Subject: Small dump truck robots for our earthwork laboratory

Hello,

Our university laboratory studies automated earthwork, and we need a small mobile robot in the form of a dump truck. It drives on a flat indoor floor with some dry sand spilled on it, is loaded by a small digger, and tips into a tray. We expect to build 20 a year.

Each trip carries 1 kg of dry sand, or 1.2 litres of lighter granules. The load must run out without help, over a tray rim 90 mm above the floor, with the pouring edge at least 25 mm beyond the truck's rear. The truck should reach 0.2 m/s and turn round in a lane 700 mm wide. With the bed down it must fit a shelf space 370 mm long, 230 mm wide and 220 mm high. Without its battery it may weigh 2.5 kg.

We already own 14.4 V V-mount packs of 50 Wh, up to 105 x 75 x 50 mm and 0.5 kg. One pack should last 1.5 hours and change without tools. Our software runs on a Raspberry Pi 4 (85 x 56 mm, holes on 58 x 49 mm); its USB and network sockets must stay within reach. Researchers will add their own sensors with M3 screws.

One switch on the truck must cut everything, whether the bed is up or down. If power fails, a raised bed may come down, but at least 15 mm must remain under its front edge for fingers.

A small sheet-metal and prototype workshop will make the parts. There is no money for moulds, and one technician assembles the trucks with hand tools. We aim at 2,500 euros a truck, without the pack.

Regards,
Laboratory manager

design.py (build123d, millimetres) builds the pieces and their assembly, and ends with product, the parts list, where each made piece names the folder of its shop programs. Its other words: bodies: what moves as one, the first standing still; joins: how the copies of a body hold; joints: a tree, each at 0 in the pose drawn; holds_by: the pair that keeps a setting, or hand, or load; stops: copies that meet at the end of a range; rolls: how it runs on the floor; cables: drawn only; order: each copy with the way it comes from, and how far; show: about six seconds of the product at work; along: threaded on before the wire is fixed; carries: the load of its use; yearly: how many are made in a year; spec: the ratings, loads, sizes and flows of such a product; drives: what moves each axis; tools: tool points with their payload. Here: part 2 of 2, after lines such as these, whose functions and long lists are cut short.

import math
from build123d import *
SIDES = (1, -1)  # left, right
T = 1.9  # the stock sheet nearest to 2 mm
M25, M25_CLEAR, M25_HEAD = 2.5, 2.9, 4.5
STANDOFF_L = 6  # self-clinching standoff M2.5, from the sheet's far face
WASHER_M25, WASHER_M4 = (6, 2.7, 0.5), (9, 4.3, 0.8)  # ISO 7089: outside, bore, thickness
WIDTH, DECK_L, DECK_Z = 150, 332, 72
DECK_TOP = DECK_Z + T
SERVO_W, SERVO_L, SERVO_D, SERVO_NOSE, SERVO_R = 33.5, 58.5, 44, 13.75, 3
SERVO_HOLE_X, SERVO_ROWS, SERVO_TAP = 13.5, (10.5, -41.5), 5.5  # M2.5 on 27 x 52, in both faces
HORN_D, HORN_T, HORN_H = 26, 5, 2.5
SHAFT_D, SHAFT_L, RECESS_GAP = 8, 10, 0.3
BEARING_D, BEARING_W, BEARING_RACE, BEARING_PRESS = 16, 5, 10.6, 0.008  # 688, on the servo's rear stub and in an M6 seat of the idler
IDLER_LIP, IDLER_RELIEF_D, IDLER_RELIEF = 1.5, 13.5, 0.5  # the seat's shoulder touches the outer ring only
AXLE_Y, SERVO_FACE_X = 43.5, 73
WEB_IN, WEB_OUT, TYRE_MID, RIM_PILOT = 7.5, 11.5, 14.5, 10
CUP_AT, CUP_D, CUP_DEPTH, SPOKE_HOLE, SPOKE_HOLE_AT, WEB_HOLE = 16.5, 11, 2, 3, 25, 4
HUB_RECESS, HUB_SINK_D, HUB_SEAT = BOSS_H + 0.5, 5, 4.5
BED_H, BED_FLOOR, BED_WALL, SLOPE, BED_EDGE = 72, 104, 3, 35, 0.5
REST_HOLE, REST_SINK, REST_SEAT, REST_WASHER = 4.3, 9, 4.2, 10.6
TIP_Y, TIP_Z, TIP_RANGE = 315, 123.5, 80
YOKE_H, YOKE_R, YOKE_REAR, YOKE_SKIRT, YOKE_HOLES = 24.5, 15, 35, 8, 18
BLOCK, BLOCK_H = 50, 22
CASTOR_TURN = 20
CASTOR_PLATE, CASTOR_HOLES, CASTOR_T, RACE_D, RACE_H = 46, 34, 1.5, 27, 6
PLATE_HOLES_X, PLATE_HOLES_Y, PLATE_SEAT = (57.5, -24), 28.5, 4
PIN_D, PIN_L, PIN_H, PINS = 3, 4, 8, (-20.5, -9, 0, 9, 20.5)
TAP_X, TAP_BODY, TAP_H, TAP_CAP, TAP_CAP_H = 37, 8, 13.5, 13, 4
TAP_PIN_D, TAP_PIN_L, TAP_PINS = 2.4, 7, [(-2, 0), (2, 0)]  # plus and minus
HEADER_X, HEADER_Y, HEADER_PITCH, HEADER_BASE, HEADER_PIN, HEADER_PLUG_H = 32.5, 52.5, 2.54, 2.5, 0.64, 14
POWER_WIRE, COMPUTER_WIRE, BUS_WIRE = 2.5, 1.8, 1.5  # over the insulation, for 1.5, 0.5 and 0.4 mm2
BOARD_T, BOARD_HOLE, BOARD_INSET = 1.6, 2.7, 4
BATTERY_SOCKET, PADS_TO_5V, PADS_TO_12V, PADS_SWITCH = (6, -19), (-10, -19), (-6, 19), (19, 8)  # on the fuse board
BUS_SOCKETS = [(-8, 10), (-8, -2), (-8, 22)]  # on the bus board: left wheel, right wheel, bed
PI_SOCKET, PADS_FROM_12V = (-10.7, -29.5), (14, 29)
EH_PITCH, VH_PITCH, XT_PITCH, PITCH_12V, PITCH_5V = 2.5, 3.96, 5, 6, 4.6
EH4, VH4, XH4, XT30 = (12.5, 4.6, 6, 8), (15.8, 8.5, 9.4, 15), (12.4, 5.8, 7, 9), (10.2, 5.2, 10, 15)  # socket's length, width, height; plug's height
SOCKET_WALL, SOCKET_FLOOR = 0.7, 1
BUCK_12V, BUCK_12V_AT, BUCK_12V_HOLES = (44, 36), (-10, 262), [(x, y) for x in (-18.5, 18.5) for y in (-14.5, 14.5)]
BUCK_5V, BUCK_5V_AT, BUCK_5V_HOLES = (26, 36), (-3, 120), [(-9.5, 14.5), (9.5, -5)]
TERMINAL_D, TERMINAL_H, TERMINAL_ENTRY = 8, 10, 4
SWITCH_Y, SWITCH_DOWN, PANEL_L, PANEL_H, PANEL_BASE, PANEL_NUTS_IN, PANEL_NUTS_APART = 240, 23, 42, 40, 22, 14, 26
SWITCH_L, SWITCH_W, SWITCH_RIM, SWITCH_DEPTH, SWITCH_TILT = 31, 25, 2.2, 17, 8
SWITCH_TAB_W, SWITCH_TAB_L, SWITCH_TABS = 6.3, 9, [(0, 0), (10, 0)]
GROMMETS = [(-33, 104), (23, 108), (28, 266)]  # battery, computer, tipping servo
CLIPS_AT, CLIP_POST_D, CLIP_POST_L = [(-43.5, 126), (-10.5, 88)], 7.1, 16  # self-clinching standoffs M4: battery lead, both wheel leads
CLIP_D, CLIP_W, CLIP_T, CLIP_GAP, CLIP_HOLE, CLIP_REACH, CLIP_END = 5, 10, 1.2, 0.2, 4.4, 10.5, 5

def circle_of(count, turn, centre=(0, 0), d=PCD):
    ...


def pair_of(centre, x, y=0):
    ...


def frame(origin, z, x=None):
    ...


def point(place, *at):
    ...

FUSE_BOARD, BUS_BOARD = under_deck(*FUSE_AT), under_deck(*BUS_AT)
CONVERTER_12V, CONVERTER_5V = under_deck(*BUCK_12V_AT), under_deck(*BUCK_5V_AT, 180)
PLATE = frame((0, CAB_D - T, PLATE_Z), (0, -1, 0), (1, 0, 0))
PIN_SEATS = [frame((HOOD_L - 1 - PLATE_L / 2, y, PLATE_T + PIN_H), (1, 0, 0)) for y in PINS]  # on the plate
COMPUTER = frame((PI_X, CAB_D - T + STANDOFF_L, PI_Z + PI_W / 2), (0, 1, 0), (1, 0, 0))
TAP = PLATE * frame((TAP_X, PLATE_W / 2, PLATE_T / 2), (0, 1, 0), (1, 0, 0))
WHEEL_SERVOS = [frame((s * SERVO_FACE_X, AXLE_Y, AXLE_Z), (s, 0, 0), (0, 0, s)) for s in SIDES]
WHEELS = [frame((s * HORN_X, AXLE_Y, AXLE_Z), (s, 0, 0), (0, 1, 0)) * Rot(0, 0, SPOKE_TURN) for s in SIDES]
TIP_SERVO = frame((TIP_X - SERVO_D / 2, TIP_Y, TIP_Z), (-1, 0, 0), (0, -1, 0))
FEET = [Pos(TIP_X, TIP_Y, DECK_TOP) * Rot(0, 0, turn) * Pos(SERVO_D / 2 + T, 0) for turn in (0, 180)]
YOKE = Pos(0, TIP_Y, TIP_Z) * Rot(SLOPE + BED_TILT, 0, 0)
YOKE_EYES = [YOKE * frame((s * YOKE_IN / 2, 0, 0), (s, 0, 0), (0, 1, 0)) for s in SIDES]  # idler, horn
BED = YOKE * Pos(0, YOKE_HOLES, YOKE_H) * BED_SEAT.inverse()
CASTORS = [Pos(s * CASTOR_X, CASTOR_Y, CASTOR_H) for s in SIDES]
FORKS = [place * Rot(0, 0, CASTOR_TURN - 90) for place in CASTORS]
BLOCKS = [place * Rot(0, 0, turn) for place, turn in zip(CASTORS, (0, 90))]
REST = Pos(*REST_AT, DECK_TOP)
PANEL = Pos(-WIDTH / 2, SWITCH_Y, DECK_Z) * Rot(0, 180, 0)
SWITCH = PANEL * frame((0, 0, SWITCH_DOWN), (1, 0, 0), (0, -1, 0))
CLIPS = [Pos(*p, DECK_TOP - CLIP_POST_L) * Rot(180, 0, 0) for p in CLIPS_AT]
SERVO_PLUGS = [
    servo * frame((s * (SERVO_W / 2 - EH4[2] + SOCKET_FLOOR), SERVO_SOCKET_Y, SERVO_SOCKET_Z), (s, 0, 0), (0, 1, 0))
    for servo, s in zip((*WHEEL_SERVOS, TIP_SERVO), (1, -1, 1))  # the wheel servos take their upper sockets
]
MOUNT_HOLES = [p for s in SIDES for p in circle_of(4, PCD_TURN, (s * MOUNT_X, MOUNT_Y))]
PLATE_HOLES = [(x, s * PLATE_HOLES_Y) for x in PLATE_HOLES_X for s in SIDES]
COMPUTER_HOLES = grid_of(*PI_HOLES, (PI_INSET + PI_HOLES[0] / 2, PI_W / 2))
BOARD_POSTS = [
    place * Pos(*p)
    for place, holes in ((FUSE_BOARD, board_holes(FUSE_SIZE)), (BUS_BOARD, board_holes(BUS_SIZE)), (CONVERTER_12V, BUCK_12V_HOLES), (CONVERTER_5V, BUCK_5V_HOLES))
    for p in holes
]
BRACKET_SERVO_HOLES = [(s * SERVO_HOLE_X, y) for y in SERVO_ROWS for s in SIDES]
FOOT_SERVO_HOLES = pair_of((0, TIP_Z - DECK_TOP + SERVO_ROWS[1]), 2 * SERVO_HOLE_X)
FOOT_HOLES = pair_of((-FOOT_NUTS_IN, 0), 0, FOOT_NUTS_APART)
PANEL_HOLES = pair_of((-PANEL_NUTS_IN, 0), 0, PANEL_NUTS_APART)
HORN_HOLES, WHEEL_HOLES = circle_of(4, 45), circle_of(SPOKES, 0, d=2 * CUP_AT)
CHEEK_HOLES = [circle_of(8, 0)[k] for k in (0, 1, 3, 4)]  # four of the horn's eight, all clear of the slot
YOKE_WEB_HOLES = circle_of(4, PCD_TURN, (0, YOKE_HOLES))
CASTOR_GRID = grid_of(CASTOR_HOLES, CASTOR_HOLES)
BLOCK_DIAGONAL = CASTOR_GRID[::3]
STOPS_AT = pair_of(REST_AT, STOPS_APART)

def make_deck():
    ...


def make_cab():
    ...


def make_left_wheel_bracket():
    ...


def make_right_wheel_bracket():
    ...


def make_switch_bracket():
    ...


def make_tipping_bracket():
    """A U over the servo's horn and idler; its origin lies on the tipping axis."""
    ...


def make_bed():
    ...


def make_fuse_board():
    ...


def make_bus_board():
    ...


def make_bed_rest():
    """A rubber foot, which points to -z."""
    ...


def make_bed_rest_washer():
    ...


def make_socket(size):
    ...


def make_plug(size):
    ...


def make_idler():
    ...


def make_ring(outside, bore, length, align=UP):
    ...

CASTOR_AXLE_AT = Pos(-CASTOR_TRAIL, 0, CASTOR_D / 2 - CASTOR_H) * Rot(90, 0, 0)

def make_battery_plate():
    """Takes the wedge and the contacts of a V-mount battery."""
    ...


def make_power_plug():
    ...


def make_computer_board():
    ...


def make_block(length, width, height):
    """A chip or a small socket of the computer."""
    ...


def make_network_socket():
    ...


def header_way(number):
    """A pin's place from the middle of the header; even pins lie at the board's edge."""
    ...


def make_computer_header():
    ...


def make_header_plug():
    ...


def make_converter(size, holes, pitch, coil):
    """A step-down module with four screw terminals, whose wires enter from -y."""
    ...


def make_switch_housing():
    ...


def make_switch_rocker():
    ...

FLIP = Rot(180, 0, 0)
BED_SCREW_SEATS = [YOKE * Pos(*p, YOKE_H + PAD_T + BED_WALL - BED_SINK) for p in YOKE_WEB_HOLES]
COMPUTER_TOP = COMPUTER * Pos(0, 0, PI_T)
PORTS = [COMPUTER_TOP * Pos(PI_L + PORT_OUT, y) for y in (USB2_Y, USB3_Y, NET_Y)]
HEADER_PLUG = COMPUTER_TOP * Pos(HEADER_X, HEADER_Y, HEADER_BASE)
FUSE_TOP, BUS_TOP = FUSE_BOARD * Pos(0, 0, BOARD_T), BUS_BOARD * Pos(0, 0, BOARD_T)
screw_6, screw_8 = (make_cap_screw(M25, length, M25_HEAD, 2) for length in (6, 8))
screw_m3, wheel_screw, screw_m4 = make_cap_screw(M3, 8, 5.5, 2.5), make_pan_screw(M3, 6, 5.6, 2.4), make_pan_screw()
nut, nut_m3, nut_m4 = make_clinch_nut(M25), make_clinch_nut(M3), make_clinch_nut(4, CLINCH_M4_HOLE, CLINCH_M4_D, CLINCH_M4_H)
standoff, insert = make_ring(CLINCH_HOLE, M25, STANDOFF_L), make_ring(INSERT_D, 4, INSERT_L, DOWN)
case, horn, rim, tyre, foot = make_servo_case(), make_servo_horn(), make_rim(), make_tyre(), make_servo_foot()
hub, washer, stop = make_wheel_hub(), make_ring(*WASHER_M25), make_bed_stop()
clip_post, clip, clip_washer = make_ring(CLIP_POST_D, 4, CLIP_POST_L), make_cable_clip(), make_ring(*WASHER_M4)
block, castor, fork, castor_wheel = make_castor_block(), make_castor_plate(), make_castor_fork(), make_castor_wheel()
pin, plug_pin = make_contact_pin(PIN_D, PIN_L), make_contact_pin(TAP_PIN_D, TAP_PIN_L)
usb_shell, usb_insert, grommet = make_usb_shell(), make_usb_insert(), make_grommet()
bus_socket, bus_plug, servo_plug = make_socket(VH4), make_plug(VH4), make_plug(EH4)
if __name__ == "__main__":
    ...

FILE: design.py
    bearing = YOKE_EYES[0] * Pos(0, 0, -IDLER_LIP - BEARING_W)
    assembly = Compound(children=[
        Pos(0, 0, DECK_Z) * make_deck(),  # Deck-1
        Pos(0, 0, DECK_TOP) * make_cab(),  # Cab-1
        Pos(SERVO_FACE_X + T, AXLE_Y, DECK_Z) * make_left_wheel_bracket(),  # Left wheel bracket-1
        Pos(-SERVO_FACE_X - T, AXLE_Y, DECK_Z) * make_right_wheel_bracket(),  # Right wheel bracket-1
        *[Pos(*p, DECK_Z - T) * FLIP * nut for p in MOUNT_HOLES],  # Bracket nut
        *[Pos(*p, DECK_TOP + T) * screw_8 for p in MOUNT_HOLES],  # Cab screw, thread lock
        *[place * case for place in (*WHEEL_SERVOS, TIP_SERVO)],  # Servo case
        *[place * horn for place in (*WHEELS, YOKE_EYES[1])],  # Servo horn
        *[place * Pos(*p, T) * screw_6 for place in WHEEL_SERVOS for p in BRACKET_SERVO_HOLES],  # Wheel servo screw, thread lock
        *[place * hub for place in WHEELS],  # Wheel hub
        *[place * Pos(*p, HUB_SEAT) * screw_8 for place in WHEELS for p in HORN_HOLES],  # Hub screw, thread lock
        *[place * rim for place in WHEELS],  # Rim
        *[place * Pos(0, 0, TYRE_MID) * tyre for place in WHEELS],  # Tyre
        *[place * Pos(*p, WEB_OUT - CUP_DEPTH) * wheel_screw for place in WHEELS for p in WHEEL_HOLES],  # Wheel screw, thread lock
        *[place * foot for place in FEET],  # Servo foot
        *[place * Pos(*p, T) * nut for place in FEET for p in FOOT_HOLES],  # Foot nut
        *[place * Pos(*p, -T) * FLIP * screw_6 for place in FEET for p in FOOT_HOLES],  # Foot screw, thread lock
        *[place * frame((0, *p), (1, 0, 0)) * screw_6 for place in FEET for p in FOOT_SERVO_HOLES],  # Tipping servo screw, thread lock
        bearing * make_ring(BEARING_RACE, SHAFT_D, BEARING_W),  # Idler bearing inner ring-1
        bearing * make_ring(BEARING_D, BEARING_RACE + 0.1, BEARING_W),  # Idler bearing outer ring-1
        YOKE_EYES[0] * make_idler(),  # Idler-1
        YOKE * make_tipping_bracket(),  # Tipping bracket-1
        *[place * Pos(y, s * z, T) * screw_6 for s, place in zip(SIDES, YOKE_EYES) for y, z in CHEEK_HOLES],  # Horn screw, thread lock
        *[YOKE * Pos(*p, YOKE_H - T) * FLIP * nut for p in YOKE_WEB_HOLES],  # Bed nut
        BED * make_bed(),  # Bed-1
        *[seat * washer for seat in BED_SCREW_SEATS],  # Bed washer
        *[seat * Pos(0, 0, WASHER_M25[2]) * screw_6 for seat in BED_SCREW_SEATS],  # Bed screw, thread lock
        REST * FLIP * make_bed_rest(),  # Bed rest-1
        REST * FLIP * make_bed_rest_washer(),  # Bed rest washer-1
        REST * Pos(0, 0, REST_SEAT) * screw_m4,  # Rest screw, thread lock-1
        REST * Pos(0, 0, -T) * FLIP * nut_m4,  # Rest nut-1
        *[Pos(*p, DECK_TOP) * stop for p in STOPS_AT],  # Bed stop
        *[Pos(*p, DECK_Z) * FLIP * screw_m4 for p in STOPS_AT],  # Stop screw, thread lock
        *[place * block for place in BLOCKS],  # Castor block
        *[place * Pos(*p) * FLIP * insert for place in CASTORS for p in CASTOR_GRID],  # Castor insert
        *[place * Pos(*p, BLOCK_H) * insert for place in BLOCKS for p in BLOCK_DIAGONAL],  # Block insert
        *[place * castor for place in CASTORS],  # Castor plate
        *[place * fork for place in FORKS],  # Castor fork
        *[place * CASTOR_AXLE_AT * castor_wheel for place in FORKS],  # Castor wheel
        *[place * Pos(*p, -CASTOR_T) * FLIP * screw_m4 for place in CASTORS for p in CASTOR_GRID],  # Castor screw, thread lock
        *[place * Pos(*p, BLOCK_H + T) * screw_m4 for place in BLOCKS for p in BLOCK_DIAGONAL],  # Block screw, thread lock
        PLATE * make_battery_plate(),  # Battery plate-1
        *[PLATE * seat * pin for seat in PIN_SEATS],  # Battery contact
        *[PLATE * Pos(*p, -T) * FLIP * nut_m3 for p in PLATE_HOLES],  # Plate nut
        *[PLATE * Pos(*p, PLATE_SEAT) * screw_m3 for p in PLATE_HOLES],  # Plate screw
        TAP * make_power_plug(),  # Power plug-1
        *[TAP * Pos(*p) * FLIP * plug_pin for p in TAP_PINS],  # Power plug pin
        *[COMPUTER * Pos(*p, -STANDOFF_L) * standoff for p in COMPUTER_HOLES],  # Computer standoff
        COMPUTER * make_computer_board(),  # Computer board-1
        *[place * usb_shell for place in PORTS[:2]],  # Computer USB shell
        PORTS[0] * usb_insert,  # Computer USB 2 insert-1
        PORTS[1] * usb_insert,  # Computer USB 3 insert-1
        PORTS[2] * make_network_socket(),  # Computer network socket-1
        COMPUTER_TOP * Pos(HEADER_X, HEADER_Y) * make_computer_header(),  # Computer header-1
        COMPUTER_TOP * Pos(29.25, 32.5) * make_block(15, 15, 2.4),  # Computer processor-1
        COMPUTER_TOP * Pos(45, 32.5) * make_block(10, 14.5, 1),  # Computer memory-1
        *[COMPUTER_TOP * Pos(x, 2.5) * make_block(8, 7.5, 3.2) for x in (11.2, 26, 39.5)],  # Computer edge socket
        *[COMPUTER_TOP * Pos(*p) * screw_6 for p in COMPUTER_HOLES],  # Computer screw
        HEADER_PLUG * make_header_plug(),  # Header plug-1
        *[post * Pos(0, 0, -STANDOFF_L) * standoff for post in BOARD_POSTS],  # Board standoff
        FUSE_BOARD * make_fuse_board(),  # Fuse board-1
        BUS_BOARD * make_bus_board(),  # Bus board-1
        CONVERTER_12V * make_converter(BUCK_12V, BUCK_12V_HOLES, PITCH_12V, 16),  # Servo converter-1
        CONVERTER_5V * make_converter(BUCK_5V, BUCK_5V_HOLES, PITCH_5V, 10),  # Computer converter-1
        *[post * Pos(0, 0, BOARD_T) * screw_6 for post in BOARD_POSTS],  # Board screw
        *[BUS_TOP * Pos(*p) * bus_socket for p in BUS_SOCKETS],  # Bus socket
        *[BUS_TOP * Pos(*p, SOCKET_FLOOR) * bus_plug for p in BUS_SOCKETS],  # Bus plug
        *[place * servo_plug for place in SERVO_PLUGS],  # Servo plug
        BUS_TOP * Pos(*PI_SOCKET) * make_socket(XH4),  # Computer lead socket-1
        BUS_TOP * Pos(*PI_SOCKET, SOCKET_FLOOR) * make_plug(XH4),  # Computer lead plug-1
        FUSE_TOP * Pos(*BATTERY_SOCKET) * make_socket(XT30),  # Battery lead socket-1
        FUSE_TOP * Pos(*BATTERY_SOCKET, SOCKET_FLOOR) * make_plug(XT30),  # Battery lead plug-1
        PANEL * make_switch_bracket(),  # Switch bracket-1
        *[PANEL * Pos(*p, T) * nut for p in PANEL_HOLES],  # Switch bracket nut
        *[PANEL * Pos(*p, -T) * FLIP * screw_6 for p in PANEL_HOLES],  # Switch bracket screw, thread lock
        SWITCH * make_switch_housing(),  # Switch housing-1
        SWITCH * make_switch_rocker(),  # Switch rocker-1
        *[Pos(*p, DECK_TOP) * grommet for p in GROMMETS],  # Grommet
        *[place * Pos(0, 0, -CLIP_POST_L) * clip_post for place in CLIPS],  # Clip standoff
        *[place * clip for place in CLIPS],  # Cable clip
        *[place * Pos(0, 0, 2 * CLIP_T + CLIP_GAP) * clip_washer for place in CLIPS],  # Clip washer
        *[place * Pos(0, 0, 2 * CLIP_T + CLIP_GAP + WASHER_M4[2]) * screw_m4 for place in CLIPS],  # Clip screw
    ])


# ---------------------------------------------------------------- product


def copies(name, *numbers):
    """The copies of a piece: with one number 1 to it, with two from the first to the second."""
    first, last = numbers if len(numbers) == 2 else (1, numbers[0])
    return [f"{name}-{k}" for k in range(first, last + 1)]


def two(name, k):
    """The k-th pair of copies."""
    return copies(name, 2 * k - 1, 2 * k)


def four(name, k):
    """The k-th set of four copies."""
    return copies(name, 4 * k - 3, 4 * k)


def way(place, *local):
    return tuple((place * Pos(*local)).position - place.position)


def put(names, come_from=None, travel=30):
    names = [names] if isinstance(names, str) else names
    return {"put": names, "from": come_from, "travel": travel} if come_from else {"put": names}


def tapped(centres, z0, z1):
    return [{"male": False, "d": M25, "pitch": 0.45, "from": [x, y, z0], "to": [x, y, z1]} for x, y in centres]


def unit(name, material, finish, grams, **more):
    return {"bought": name, "material": material, "finish": finish, "grams": grams, **more}


def wire(d, colour, start, leaves, via, end, arrives):
    """via: places on the way; an axis among them also sets the wire's direction there."""
    points = [p.position if isinstance(p, Axis) else Vector(p) for p in (start, *via, end)]
    ways = [p.direction if isinstance(p, Axis) else (b - a).normalized() + (c - b).normalized() for p, a, b, c in zip(via, points, points[1:], points[2:])]
    ways = [Vector(leaves), *ways, Vector(arrives)]
    return {"d": d, "finish": f"{colour} plastic", "through": [["chassis", list(p), list(w.normalized())] for p, w in zip(points, ways)]}


def abreast(middle, step):
    """Where the four wires of a servo's lead pass side by side."""
    return [Vector(middle) + n * Vector(step) for n in (-1.5, -0.5, 0.5, 1.5)]


def bus_lead(k, *via):
    """Four wires, pin to pin, from servo k to its socket on the bus board; via: four places at each station on the way."""
    plug, socket = SERVO_PLUGS[k], BUS_TOP * Pos(*BUS_SOCKETS[k], SOCKET_FLOOR)
    starts, ends = abreast(point(plug, 0, 0, EH4[3]), way(plug, EH_PITCH, 0, 0)), abreast(point(socket, 0, 0, VH4[3]), way(socket, VH_PITCH, 0, 0))
    return [wire(BUS_WIRE, "black", start, way(plug, 0, 0, 1), between, end, ZENITH) for start, *between, end in zip(starts, *via, ends)]


def header_pin(number):
    """Where the wire of that pin leaves the header plug."""
    return point(HEADER_PLUG, *header_way(number), HEADER_PLUG_H)


def through_clip(k, across, down=0):
    """The way of a wire through clip k, that far from the middle of its loop."""
    return [Axis(point(CLIPS[k], CLIP_REACH + across, s * CLIP_W / 2, CLIP_D / 2 + CLIP_T + down), REAR) for s in SIDES]


def into_clip(k, *places):
    """A wheel's lead arches inward under the deck to the clip, which grips the eight wires of both, seven of them round the last."""
    plug, s = SERVO_PLUGS[k], SIDES[k]
    bundle = [*circle_of(7, 0, d=CLIP_D - BUS_WIRE), (0, 0)]
    arch = abreast(Vector(point(plug, 0, 0, EH4[3])) + Vector(-s, 0, 1) * 3.6 * BUS_WIRE, way(plug, EH_PITCH, 0, 0))
    return [Axis(p, INWARD[k]) for p in arch], abreast((s * 11, 72, 59), (-s, -1.8, 0)), *zip(*[through_clip(1, *bundle[n]) for n in places])


def terminal(place, size, pitch, k):
    """The mouth of a converter's k-th screw terminal, counted from the robot's right: in, ground, ground, out."""
    x, y, z = point(place, 0, 1 - size[1] / 2, BOARD_T + TERMINAL_ENTRY)
    return x + (k - 1.5) * pitch, y, z


def pigtail(d, colour, pad, mouth):
    """From a solder pad in a loop to a screw terminal."""
    s = math.copysign(1, mouth[1] - pad[1])
    return wire(d, colour, pad, NADIR, [((2 * pad[0] + mouth[0]) / 3, pad[1] + s * 12, pad[2] - 13)], mouth, (0, s, 0.25))


LEFT, RIGHT, FRONT, REAR, ZENITH, NADIR = (1, 0, 0), (-1, 0, 0), (0, -1, 0), (0, 1, 0), (0, 0, 1), (0, 0, -1)
OUTWARD, INWARD, HANDS = (LEFT, RIGHT), (RIGHT, LEFT), ("Left", "Right")
OFF_SLOPE, UNDER_SLOPE = way(YOKE, 0, 0, 1), way(YOKE, 0, 0, -1)
SERVO = "bus servo XM540-W150, 12 V, 4.4 A, 7.3 N m stall, 53 rpm, 152:1 gears, 12-bit absolute magnetic encoder, RS-485"
CASTOR = "swivel castor, top plate 46 x 46, 30 x 16 rubber, 15 kg"
BATTERY_PLATE = "V-mount battery plate 124 x 74 with power outlet, for 14.4 V packs"
POWER_PLUG = "right-angle DC power plug, 2-pole, D-shaped polarising shroud, 15 A"
WHEEL = "robot wheel 85 x 24, rubber tyre on a moulded rim, bore 10, four holes on a 33 circle"
RUBBER_FOOT = "rubber foot 20 x 15, screw hole M4, 9 kg"
PI = "single-board computer Raspberry Pi 4 B, 5 V 3 A"
ROCKER = "rectangular rocker switch 31 x 25, cut-out 28.5 x 22, 1-pole, 16 A"
COMPUTER_PARTS = [
    "Computer board-1", *copies("Computer USB shell", 2), "Computer USB 2 insert-1", "Computer USB 3 insert-1", "Computer network socket-1",
    "Computer header-1", "Computer processor-1", "Computer memory-1", *copies("Computer edge socket", 3),
]
SERVO_TAPS = [(s * SERVO_HOLE_X, y) for s in SIDES for y in SERVO_ROWS]
SERVO_DRIVE = {"rated": 1.46, "peak": 7.3, "speed": 318, "brake": False}  # its maker rates it at a fifth of stall
BLACK_SCREW = {"bought": "ISO4762 M2.5x6", "finish": "blackened steel"}

product = {
    "name": "Small mobile robot",
    "yearly": 20,
    "pieces": {
        "Deck": {"folder": "deck", "material": "aluminium 5052-H32", "finish": "aluminium"},
        "Cab": {"folder": "cab", "material": "aluminium 5052-H32", "finish": "aluminium"},
        "Left wheel bracket": {"folder": "left_wheel_bracket", "material": "aluminium 5052-H32", "finish": "black anodised"},
        "Right wheel bracket": {"folder": "right_wheel_bracket", "material": "aluminium 5052-H32", "finish": "black anodised"},
        "Servo foot": {"folder": "servo_foot", "material": "aluminium 5052-H32", "finish": "black anodised"},
        "Tipping bracket": {"folder": "tipping_bracket", "material": "aluminium 5052-H32", "finish": "black anodised"},
        "Bed": {"folder": "bed", "material": "PLA", "finish": "#0470d6 plastic"},
        "Castor block": {"folder": "castor_block", "material": "PLA", "finish": "#0470d6 plastic"},
        "Switch bracket": {"folder": "switch_bracket", "material": "aluminium 5052-H32", "finish": "black anodised"},
        "Wheel hub": {"folder": "wheel_hub", "material": "aluminium 6061-T6", "finish": "black anodised"},
        "Bed stop": {"folder": "bed_stop", "material": "aluminium 6061-T6", "finish": "black anodised"},
        "Fuse board": {"folder": "fuse_board", "material": "FR4", "finish": "green plastic"},
        "Bus board": {"folder": "bus_board", "material": "FR4", "finish": "green plastic"},
        "Servo case": unit(SERVO, "aluminium", "black anodised", 153, threads=tapped(SERVO_TAPS, 0, -SERVO_TAP) + tapped(SERVO_TAPS, -SERVO_D, SERVO_TAP - SERVO_D)),
        "Servo horn": unit(SERVO, "aluminium", "dark grey paint", 12, threads=tapped(circle_of(8, 0), 0, -HORN_T)),
        "Rim": unit(WHEEL, "PA6", "black plastic", 20),
        "Tyre": unit(WHEEL, "rubber", "black rubber", 54),
        "Bed rest": unit(RUBBER_FOOT, "rubber", "black rubber", 4.19),
        "Bed rest washer": unit(RUBBER_FOOT, "zinc steel", "zinc steel", 0.58),
        "Idler": unit("idler disc 26 mm for a bus servo", "aluminium", "dark grey paint", 6, threads=tapped(circle_of(8, 0), 0, -IDLER_LIP - BEARING_W)),
        "Idler bearing inner ring": {"bought": "BEARING 688"},
        "Idler bearing outer ring": {"bought": "BEARING 688"},
        "Castor plate": unit(CASTOR, "zinc steel", "zinc steel", 26),
        "Castor fork": unit(CASTOR, "zinc steel", "zinc steel", 20),
        "Castor wheel": unit(CASTOR, "rubber", "black rubber", 12),
        "Battery plate": unit(BATTERY_PLATE, "ABS", "black plastic", 105),
        "Battery contact": unit(BATTERY_PLATE, "brass", "brass", 0.5),
        "Power plug": unit(POWER_PLUG, "PVC", "black plastic", 2.5),
        "Power plug pin": unit(POWER_PLUG, "brass", "brass", 0.5),
        "Computer board": unit(PI, "FR4", "green plastic", 20),
        "Computer USB shell": unit(PI, "steel", "stainless steel", 4),
        "Computer USB 2 insert": unit(PI, "PBT-GF30", "black plastic", 1.5),
        "Computer USB 3 insert": unit(PI, "PBT-GF30", "#1d9be8 plastic", 1.5),
        "Computer network socket": unit(PI, "steel", "stainless steel", 7, inside="black plastic"),
        "Computer header": unit(PI, "PBT-GF30", "black plastic", 3),
        "Computer processor": unit(PI, "copper", "stainless steel", 2),
        "Computer memory": unit(PI, "epoxy", "black plastic", 0.4),
        "Computer edge socket": unit(PI, "steel", "stainless steel", 0.8),
        "Header plug": unit("crimp housing 2 x 20 with three polarising pegs, pitch 2.54, 3 A a pin", "PA6", "black plastic", 4.5),
        "Servo converter": unit("low-drop step-down converter module, 12 to 40 V in, 12 V 15 A out", "FR4", "#1c4f9c plastic", 24),
        "Computer converter": unit("step-down converter module, 6 to 38 V in, 5 V 5 A out", "FR4", "#1c4f9c plastic", 11),
        "Bus socket": unit("JST VH socket B4P-VH, 4-pole, 10 A", "PA6", "white plastic", 1.3),
        "Bus plug": unit("JST VH plug VHR-4N, 4-pole, latching, 10 A", "PA6", "white plastic", 1.6),
        "Servo plug": unit("JST EH plug EHR-4, 4-pole", "PA6", "white plastic", 0.3),
        "Computer lead socket": unit("JST XH socket B4B-XH-A, 4-pole", "PA6", "white plastic", 0.5),
        "Computer lead plug": unit("JST XH plug XHP-4, 4-pole", "PA6", "white plastic", 0.6),
        "Battery lead socket": unit("XT30UPB socket, 2-pole, 15 A", "PA6", "yellow plastic", 1),
        "Battery lead plug": unit("XT30U plug, 2-pole, 15 A", "PA6", "yellow plastic", 1),
        "Switch housing": unit(ROCKER, "pa66", "black plastic", 9.4),
        "Switch rocker": unit(ROCKER, "pa66", "black plastic", 3.1),
        "Grommet": unit("rubber grommet for a 20 mm hole, 20 x 15, 2 mm panel", "rubber", "black rubber", 2, flexible=True),
        "Cable clip": unit("nylon P-clip 5 mm, 10 wide, M4, black", "pa6", "black plastic", 0.6, flexible=True),
        # The thread lock is a dry patch, which spares the plastics.
        **{name: {"bought": "ISO4762 M2.5x8", "finish": "stainless steel"} for name in ("Cab screw, thread lock", "Hub screw, thread lock")},
        "Wheel screw, thread lock": {"bought": "ISO7045 M3x6", "finish": "blackened steel"},
        "Plate screw": {"bought": "ISO4762 M3x8", "finish": "blackened steel"},
        **{name: BLACK_SCREW for name in ("Wheel servo screw, thread lock", "Tipping servo screw, thread lock", "Foot screw, thread lock", "Horn screw, thread lock", "Bed screw, thread lock", "Switch bracket screw, thread lock", "Computer screw", "Board screw")},
        **{name: {"bought": "ISO7045 M4x8"} for name in ("Castor screw, thread lock", "Block screw, thread lock", "Rest screw, thread lock", "Stop screw, thread lock", "Clip screw")},
        **{name: {"bought": "INSERT M4x8"} for name in ("Castor insert", "Block insert")},
        **{name: {"bought": "CLINCH M2.5"} for name in ("Bracket nut", "Foot nut", "Bed nut", "Switch bracket nut")},
        "Rest nut": {"bought": "CLINCH M4"},
        "Plate nut": {"bought": "CLINCH M3"},
        "Bed washer": {"bought": "ISO7089 M2.5", "finish": "blackened steel"},
        "Clip washer": {"bought": "ISO7089 M4"},
        "Clip standoff": {"bought": f"STANDOFF M4x{CLIP_POST_L}"},
        **{name: {"bought": "STANDOFF M2.5x6"} for name in ("Computer standoff", "Board standoff")},
    },
    "bodies": {
        "chassis": ["Deck-1"],
        **{f"{hand.lower()} wheel": [f"Servo horn-{k}", f"Wheel hub-{k}", *four("Hub screw, thread lock", k), f"Rim-{k}", f"Tyre-{k}", *four("Wheel screw, thread lock", k)] for k, hand in enumerate(HANDS, 1)},
        "bed": ["Bed-1", "Tipping bracket-1", "Servo horn-3", "Idler-1", "Idler bearing outer ring-1", *copies("Horn screw, thread lock", 8), *copies("Bed nut", 4), *copies("Bed washer", 4), *copies("Bed screw, thread lock", 4)],
        **{f"{hand.lower()} castor {part}": [f"Castor {part}-{k}"] for k, hand in enumerate(HANDS, 1) for part in ("fork", "wheel")},
        "rocker": ["Switch rocker-1"],
    },
    "joins": [
        *[[nut, f"{hand} wheel bracket-1", "press"] for k, hand in enumerate(HANDS, 1) for nut in four("Bracket nut", k)],
        *[[nut, f"Servo foot-{k}", "press"] for k in (1, 2) for nut in two("Foot nut", k)],
        *[[nut, "Tipping bracket-1", "press"] for nut in copies("Bed nut", 4)],
        *[[nut, "Switch bracket-1", "press"] for nut in copies("Switch bracket nut", 2)],
        *[[part, "Cab-1", "press"] for part in copies("Plate nut", 4) + copies("Computer standoff", 4)],
        *[[post, "Deck-1", "press"] for post in [*copies("Board standoff", len(BOARD_POSTS)), *copies("Clip standoff", 2), "Rest nut-1"]],  # self-clinching, like the nuts
        # The inserts are melted in with a hot tip
        *[[part, f"Castor block-{k}", "press"] for k in (1, 2) for part in four("Castor insert", k) + two("Block insert", k)],
        *[[f"Tyre-{k}", f"Rim-{k}", "press"] for k in (1, 2)],  # it comes stretched on
        ["Idler bearing inner ring-1", "Servo case-3", "press"],  # a push fit that can slide
        ["Idler bearing outer ring-1", "Idler-1", "press"],
        *[[part, "Deck-1", "snap"] for part in copies("Grommet", 3)],
        ["Switch housing-1", "Switch bracket-1", "snap"],
        *[[part, "Bus board-1", "solder"] for part in [*copies("Bus socket", 3), "Computer lead socket-1"]],
        ["Battery lead socket-1", "Fuse board-1", "solder"],
        # Plugs are pushed in by hand and held by their contacts or latches; the parts of computer, plate and power plug come joined
        *[[f"Bus plug-{k}", f"Bus socket-{k}", "press"] for k in (1, 2, 3)],
        *[[f"Servo plug-{k}", f"Servo case-{k}", "press"] for k in (1, 2, 3)],
        *[[f"{name} lead plug-1", f"{name} lead socket-1", "press"] for name in ("Computer", "Battery")],
        *[[part, "Computer board-1", "solder"] for part in COMPUTER_PARTS[1:] if "insert" not in part],
        *[[f"Computer USB {k + 1} insert-1", f"Computer USB shell-{k}", "press"] for k in (1, 2)],
        *[[part, "Battery plate-1", "press"] for part in copies("Battery contact", len(PINS))],
        ["Header plug-1", "Computer header-1", "press"],
        *[[part, holder, "press"] for part in copies("Power plug pin", 2) for holder in ("Power plug-1", "Battery plate-1")],
    ],
    "joints": [
        *[{"name": f"{hand.lower()} wheel", "type": "hinge", "on": "chassis", "moves": f"{hand.lower()} wheel", "at": point(place, 0, 0), "axis": LEFT} for hand, place in zip(HANDS, WHEELS)],
        {"name": "tip", "type": "hinge", "on": "chassis", "moves": "bed", "at": [0, TIP_Y, TIP_Z], "axis": RIGHT, "range": [0, TIP_RANGE]},
        *[{"name": f"{hand.lower()} castor swivel", "type": "hinge", "on": "chassis", "moves": f"{hand.lower()} castor fork", "at": point(place, 0, 0), "axis": ZENITH} for hand, place in zip(HANDS, FORKS)],
        *[{"name": f"{hand.lower()} castor roll", "type": "hinge", "on": f"{hand.lower()} castor fork", "moves": f"{hand.lower()} castor wheel", "at": point(place * CASTOR_AXLE_AT, 0, 0), "axis": way(place, 0, 1, 0)} for hand, place in zip(HANDS, FORKS)],
        {"name": "main switch", "type": "hinge", "on": "chassis", "moves": "rocker", "at": point(SWITCH, 0, 0, SWITCH_RIM / 2), "axis": way(SWITCH, 0, 1, 0), "range": [0, 2 * SWITCH_TILT], "holds_by": ["Switch rocker-1", "Switch housing-1"]},
    ],
    "stops": [{"joint": "tip", "at": 0, "between": ["Bed-1", "Bed rest-1"]}],
    "drives": [{"joint": joint, "by": [f"Servo case-{k}", f"Servo horn-{k}"], **SERVO_DRIVE} for k, joint in enumerate(("left wheel", "right wheel", "tip"), 1)],
    "tools": [{"on": "Bed-1", "at": point(BED, 0, 0.64 * BED_FLOOR, BED_WALL), "payload_kg": 1}],
    "carries": [{"on": ["Bed-1"], "newtons": 10}],
    "rolls": {"along": FRONT, "wheels": [["left wheel", "Tyre-1"], ["right wheel", "Tyre-2"], ["left castor roll", "Castor wheel-1"], ["right castor roll", "Castor wheel-2"]]},
    # Battery rail: V-mount pack with its own protection (not fitted), 14.4 V, 16.8 V full; plate, polarised plug, two 1.5 mm2 wires, XT30, 15 A fuse.
    # The main switch follows that fuse. It is also the stop: it cuts all three drives and the computer, and nothing draws on the pack when it is off.
    # Servo rail: fuse board, 12 V 15 A converter, bus board; about 2.5 A in work, 13.2 A if all stalled.
    # Computer rail: 3 A fuse on the fuse board, 5 V 5 A converter, two wires to header pins 2 and 4 and two to the grounds 6 and 14; 3 A.
    # Logic rail: 3.3 V, 50 mA, from a 0.5 A fuse and regulator on the bus board, for its RS-485 transceiver; a four-core lead brings TX, RX, direction and ground.
    # Left wheel, right wheel and bed: each servo holds its own driver and encoder, and has a 2 A blade fuse and a lead of its own (ground, 12 V, D+, D-).
    # Board, VH plug and wires bear the motor's peak of 4.4 A; the fuse opens from 2.7 A, within seconds at that peak.
    # The servo's own 3 A socket takes that peak for seconds only, as its maker means it to; the current limit stored in each servo is 2 A (3.3 N m).
    # The lowered bed lies on its rest with the servo idle; 1 kg asks 1.4 N m of it only as the lift begins.
    # There is no brake, fan or outside sensor; the servos' watchdog stops the wheels when commands cease.
    # Without power a raised bed runs back onto the rubber rest, which leaves 17 mm between its nose and the deck; the firm stops keep 16 mm.
    # The servo rail follows a pack that sinks under 12.5 V; the computer must shut down once the servos report less than 11.7 V for 5 s, a rule that its software still needs.
    "cables": [
        *[wire(POWER_WIRE, colour, point(TAP, -TAP_CAP / 2, y, TAP_H + 2), (-1, 0.1, 0.65),
               [*arch, (x + 5, 87, 140), (x, 99, 100), (x, GROMMETS[0][1], DECK_Z), *through_clip(0, -s * POWER_WIRE / 2), (x - s, 143, 47), (x - s, 156, 39)],
               point(FUSE_TOP, *pin, SOCKET_FLOOR + XT30[3]), ZENITH)
          for colour, s, y, arch, x, pin in zip(("red", "black"), SIDES, (3, 0), ([(18, 70.5, 189), (-7, 79.5, 178.5)], [(17, 68, 187.5), (-6, 76.5, 178.5)]),
                                                (GROMMETS[0][0] - 1.5, GROMMETS[0][0] + 1.5), pair_of(BATTERY_SOCKET, XT_PITCH))],
        *[wire(POWER_WIRE, "red", point(SWITCH, *tab, -SWITCH_DEPTH - SWITCH_TAB_L), LEFT,
               [(-38, SWITCH_Y - tab[0] - 11, 46 - 2 * s), (-43, 206 + 2 * s, 46 - 2 * s)], point(FUSE_TOP, *pad), ZENITH)
          for s, tab, pad in zip(SIDES, SWITCH_TABS, pair_of(PADS_SWITCH, 0, -PITCH_12V))],  # they end in insulated push-on receptacles
        *[pigtail(POWER_WIRE, colour, point(board, *pad), terminal(CONVERTER_12V, BUCK_12V, PITCH_12V, k))
          for k, (colour, board, pad) in enumerate(zip(("red", "black", "black", "yellow"), (FUSE_TOP, FUSE_TOP, BUS_TOP, BUS_TOP),
                                                       pair_of(PADS_TO_12V, PITCH_12V) + pair_of(PADS_FROM_12V, PITCH_12V)))],
        *[pigtail(COMPUTER_WIRE, colour, point(FUSE_TOP, *pad), terminal(CONVERTER_5V, BUCK_5V, PITCH_5V, k))
          for k, (colour, pad) in enumerate(zip(("red", "black"), pair_of(PADS_TO_5V, PITCH_5V)))],
        *[wire(COMPUTER_WIRE, colour, Vector(terminal(CONVERTER_5V, BUCK_5V, PITCH_5V, k)) + (0, 0, n * COMPUTER_WIRE / 2), REAR,
               [(11, 150 - 2 * s, 58 + n), (21 - s, 137, 55 + n), (GROMMETS[1][0] - 2 - s, 119 + n / 2, 56 + n), (GROMMETS[1][0] - 2 - s, GROMMETS[1][1] + n, DECK_Z),
                (12 - s, 107 + n, 92 + 2 * n)],
               header_pin(pin), FRONT)
          for k, s, colour, pins in ((2, -1, "black", (6, 14)), (3, 1, "red", (2, 4))) for n, pin in zip(SIDES, pins)],
        wire(3, "grey", header_pin(9), REAR,  # its four cores fan out to pins 8 to 11
             [(12, 112, 103), (GROMMETS[1][0] + 3, GROMMETS[1][1] + 2, DECK_Z), (30, 122, 51), (36, 147, 44)], point(BUS_TOP, *PI_SOCKET, SOCKET_FLOOR + XH4[3]), ZENITH),
        *bus_lead(0, *into_clip(0, 6, 0, 1, 2), abreast((17, 104, 50), (0, 0, -1.6)),
                  abreast((50, 105, 48), (0, 0, -1.6)), abreast((61, 131, 39), (0, 0, -1.8)), abreast((61, 160, 33), (0, 0, -2.8)), abreast((58, 184, 34), (0, 1.2, -3)),
                  abreast((44, 197, 38), (-2, 0.5, -2))),
        *bus_lead(1, *into_clip(1, 5, 4, 7, 3), abreast((0, 117, 47), (-1.6, 0, 0)),
                  abreast((14, 150, 40), (-1.8, 0, 0)), abreast((31, 178, 39), (-3, 0.8, 0))),
        *bus_lead(2, abreast((22, 275, 93), (0, -1.2, 1.4)), abreast((*GROMMETS[2], DECK_Z), (0, -1.8, 0)), abreast((29, 254, 47), (-1.3, -0.7, 1)), abreast((35, 222, 39), (-3, 0, 0))),
    ],
    # The leads are threaded through grommets and clips at the steps that put their plugs
    "order": [
        put("Deck-1"),
        put(copies("Board standoff", len(BOARD_POSTS)), ZENITH, 10),
        put(copies("Clip standoff", 2), ZENITH, 20),
        put("Rest nut-1", NADIR, 10),
        put(copies("Grommet", 3), ZENITH, 10),
        put(["Bed rest-1", "Bed rest washer-1"], ZENITH),
        put("Rest screw, thread lock-1", ZENITH),
        put(copies("Bed stop", 2), ZENITH),
        put(copies("Stop screw, thread lock", 2), NADIR),
        {"group": "switch", "steps": [put("Switch bracket-1"), put(copies("Switch bracket nut", 2), NADIR, 45), put(["Switch housing-1", "Switch rocker-1"], RIGHT)]},
        put("@switch", NADIR),
        put(copies("Switch bracket screw, thread lock", 2), ZENITH, 10),
        {"group": "fuse board", "steps": [put("Fuse board-1"), put("Battery lead socket-1", NADIR)]},
        put("@fuse board", NADIR),
        {"group": "bus board", "steps": [put("Bus board-1"), put([*copies("Bus socket", 3), "Computer lead socket-1"], NADIR)]},
        put("@bus board", NADIR),
        put(["Servo converter-1", "Computer converter-1"], NADIR),
        put(copies("Board screw", len(BOARD_POSTS)), NADIR),
        *[step for k in (1, 2) for step in (
            {"group": f"castor {k}", "steps": [
                put(f"Castor block-{k}"),
                put(two("Block insert", k), ZENITH, 10),
                put(four("Castor insert", k), NADIR, 10),
                put([f"Castor plate-{k}", f"Castor fork-{k}", f"Castor wheel-{k}"], NADIR),
                put(four("Castor screw, thread lock", k), NADIR, 40),
            ]},
            put(f"@castor {k}", NADIR),
        )],
        put(copies("Block screw, thread lock", 4), ZENITH, 10),
        {"group": "cab", "steps": [put("Cab-1"), put(copies("Computer standoff", 4), FRONT, 10), put(copies("Plate nut", 4), REAR, 10)]},
        put("@cab", ZENITH),
        *[step for k, hand in enumerate(HANDS, 1) for step in (
            {"group": f"drive {k}", "steps": [
                put(f"{hand} wheel bracket-1"),
                put(four("Bracket nut", k), NADIR, 10),
                put([f"Servo case-{k}", f"Servo horn-{k}"], INWARD[k - 1], 50),
                put(four("Wheel servo screw, thread lock", k), OUTWARD[k - 1], 10),
                put(f"Servo plug-{k}", ZENITH, 20),
            ]},
            put(f"@drive {k}", NADIR, 50),
            put(four("Cab screw, thread lock", k), ZENITH, 15),  # a straight ball-ended driver reaches them past the roof's side edge, leaning 18 degrees at most
        )],
        put(["Battery plate-1", *copies("Battery contact", len(PINS))], FRONT, 80),
        put(copies("Plate screw", 4), FRONT),
        put(COMPUTER_PARTS, REAR),
        put(copies("Computer screw", 4), REAR),
        {"group": "tipper", "steps": [
            put(["Servo case-3", "Servo horn-3"]),
            *[step for k in (1, 2) for step in (
                {"group": f"foot {k}", "steps": [put(f"Servo foot-{k}"), put(two("Foot nut", k), ZENITH, 20)]},
                put(f"@foot {k}", OUTWARD[k - 1]),
                put(two("Tipping servo screw, thread lock", k), OUTWARD[k - 1], 10),
            )],
            {"group": "idler", "steps": [put("Idler-1"), put(["Idler bearing inner ring-1", "Idler bearing outer ring-1"], RIGHT, 10)]},  # pressed by its outer ring, up to the shoulder
            put("@idler", LEFT, 10),
            {"group": "yoke", "steps": [put("Tipping bracket-1"), put(copies("Bed nut", 4), UNDER_SLOPE, 40)]},
            put("@yoke", OFF_SLOPE, 45),
            put(four("Horn screw, thread lock", 1), LEFT, 10),
            put(four("Horn screw, thread lock", 2), RIGHT, 10),
        ]},
        put("@tipper", ZENITH),
        put(copies("Foot screw, thread lock", 4), NADIR, 10),

        *[step for k in (1, 2) for step in (
            put(f"Wheel hub-{k}", OUTWARD[k - 1]),
            put(four("Hub screw, thread lock", k), OUTWARD[k - 1]),
            put([f"Rim-{k}", f"Tyre-{k}"], OUTWARD[k - 1]),
            put(four("Wheel screw, thread lock", k), OUTWARD[k - 1]),
        )],
        put([*copies("Bus plug", 3), "Computer lead plug-1", "Battery lead plug-1"], NADIR, 12),
        put("Servo plug-3", FRONT, 12),
        put("Header plug-1", REAR, 12),
        put(["Power plug-1", *copies("Power plug pin", 2)], ZENITH),
        *[put(copies(name, 2), NADIR) for name in ("Cable clip", "Clip washer", "Clip screw")],
        put("Bed-1", ZENITH, 80),
        put(copies("Bed washer", 4), OFF_SLOPE, 15),
        put(copies("Bed screw, thread lock", 4), OFF_SLOPE, 15),
    ],
    "show": [
        {"move": {"main switch": 2 * SWITCH_TILT}, "seconds": 0.3},
        {"move": {"roll": -40, "left castor swivel": 180 - CASTOR_TURN, "right castor swivel": 180 - CASTOR_TURN}, "seconds": 0.5},
        {"move": {"roll": -200}, "seconds": 1.1},
        {"move": {"tip": TIP_RANGE}, "seconds": 1.6},
        {"move": {"tip": 0}, "seconds": 1.2},
        {"move": {"roll": -160, "left castor swivel": -CASTOR_TURN, "right castor swivel": -CASTOR_TURN}, "seconds": 0.5},
        {"move": {"roll": 0}, "seconds": 1.1},
    ],
    "spec": {"grams": 1850, "size": [204, 334, None], "volts": 14.4, "watts": 25, "loads": [{"joint": "tip", "newton_metres": 3.3}]},
}
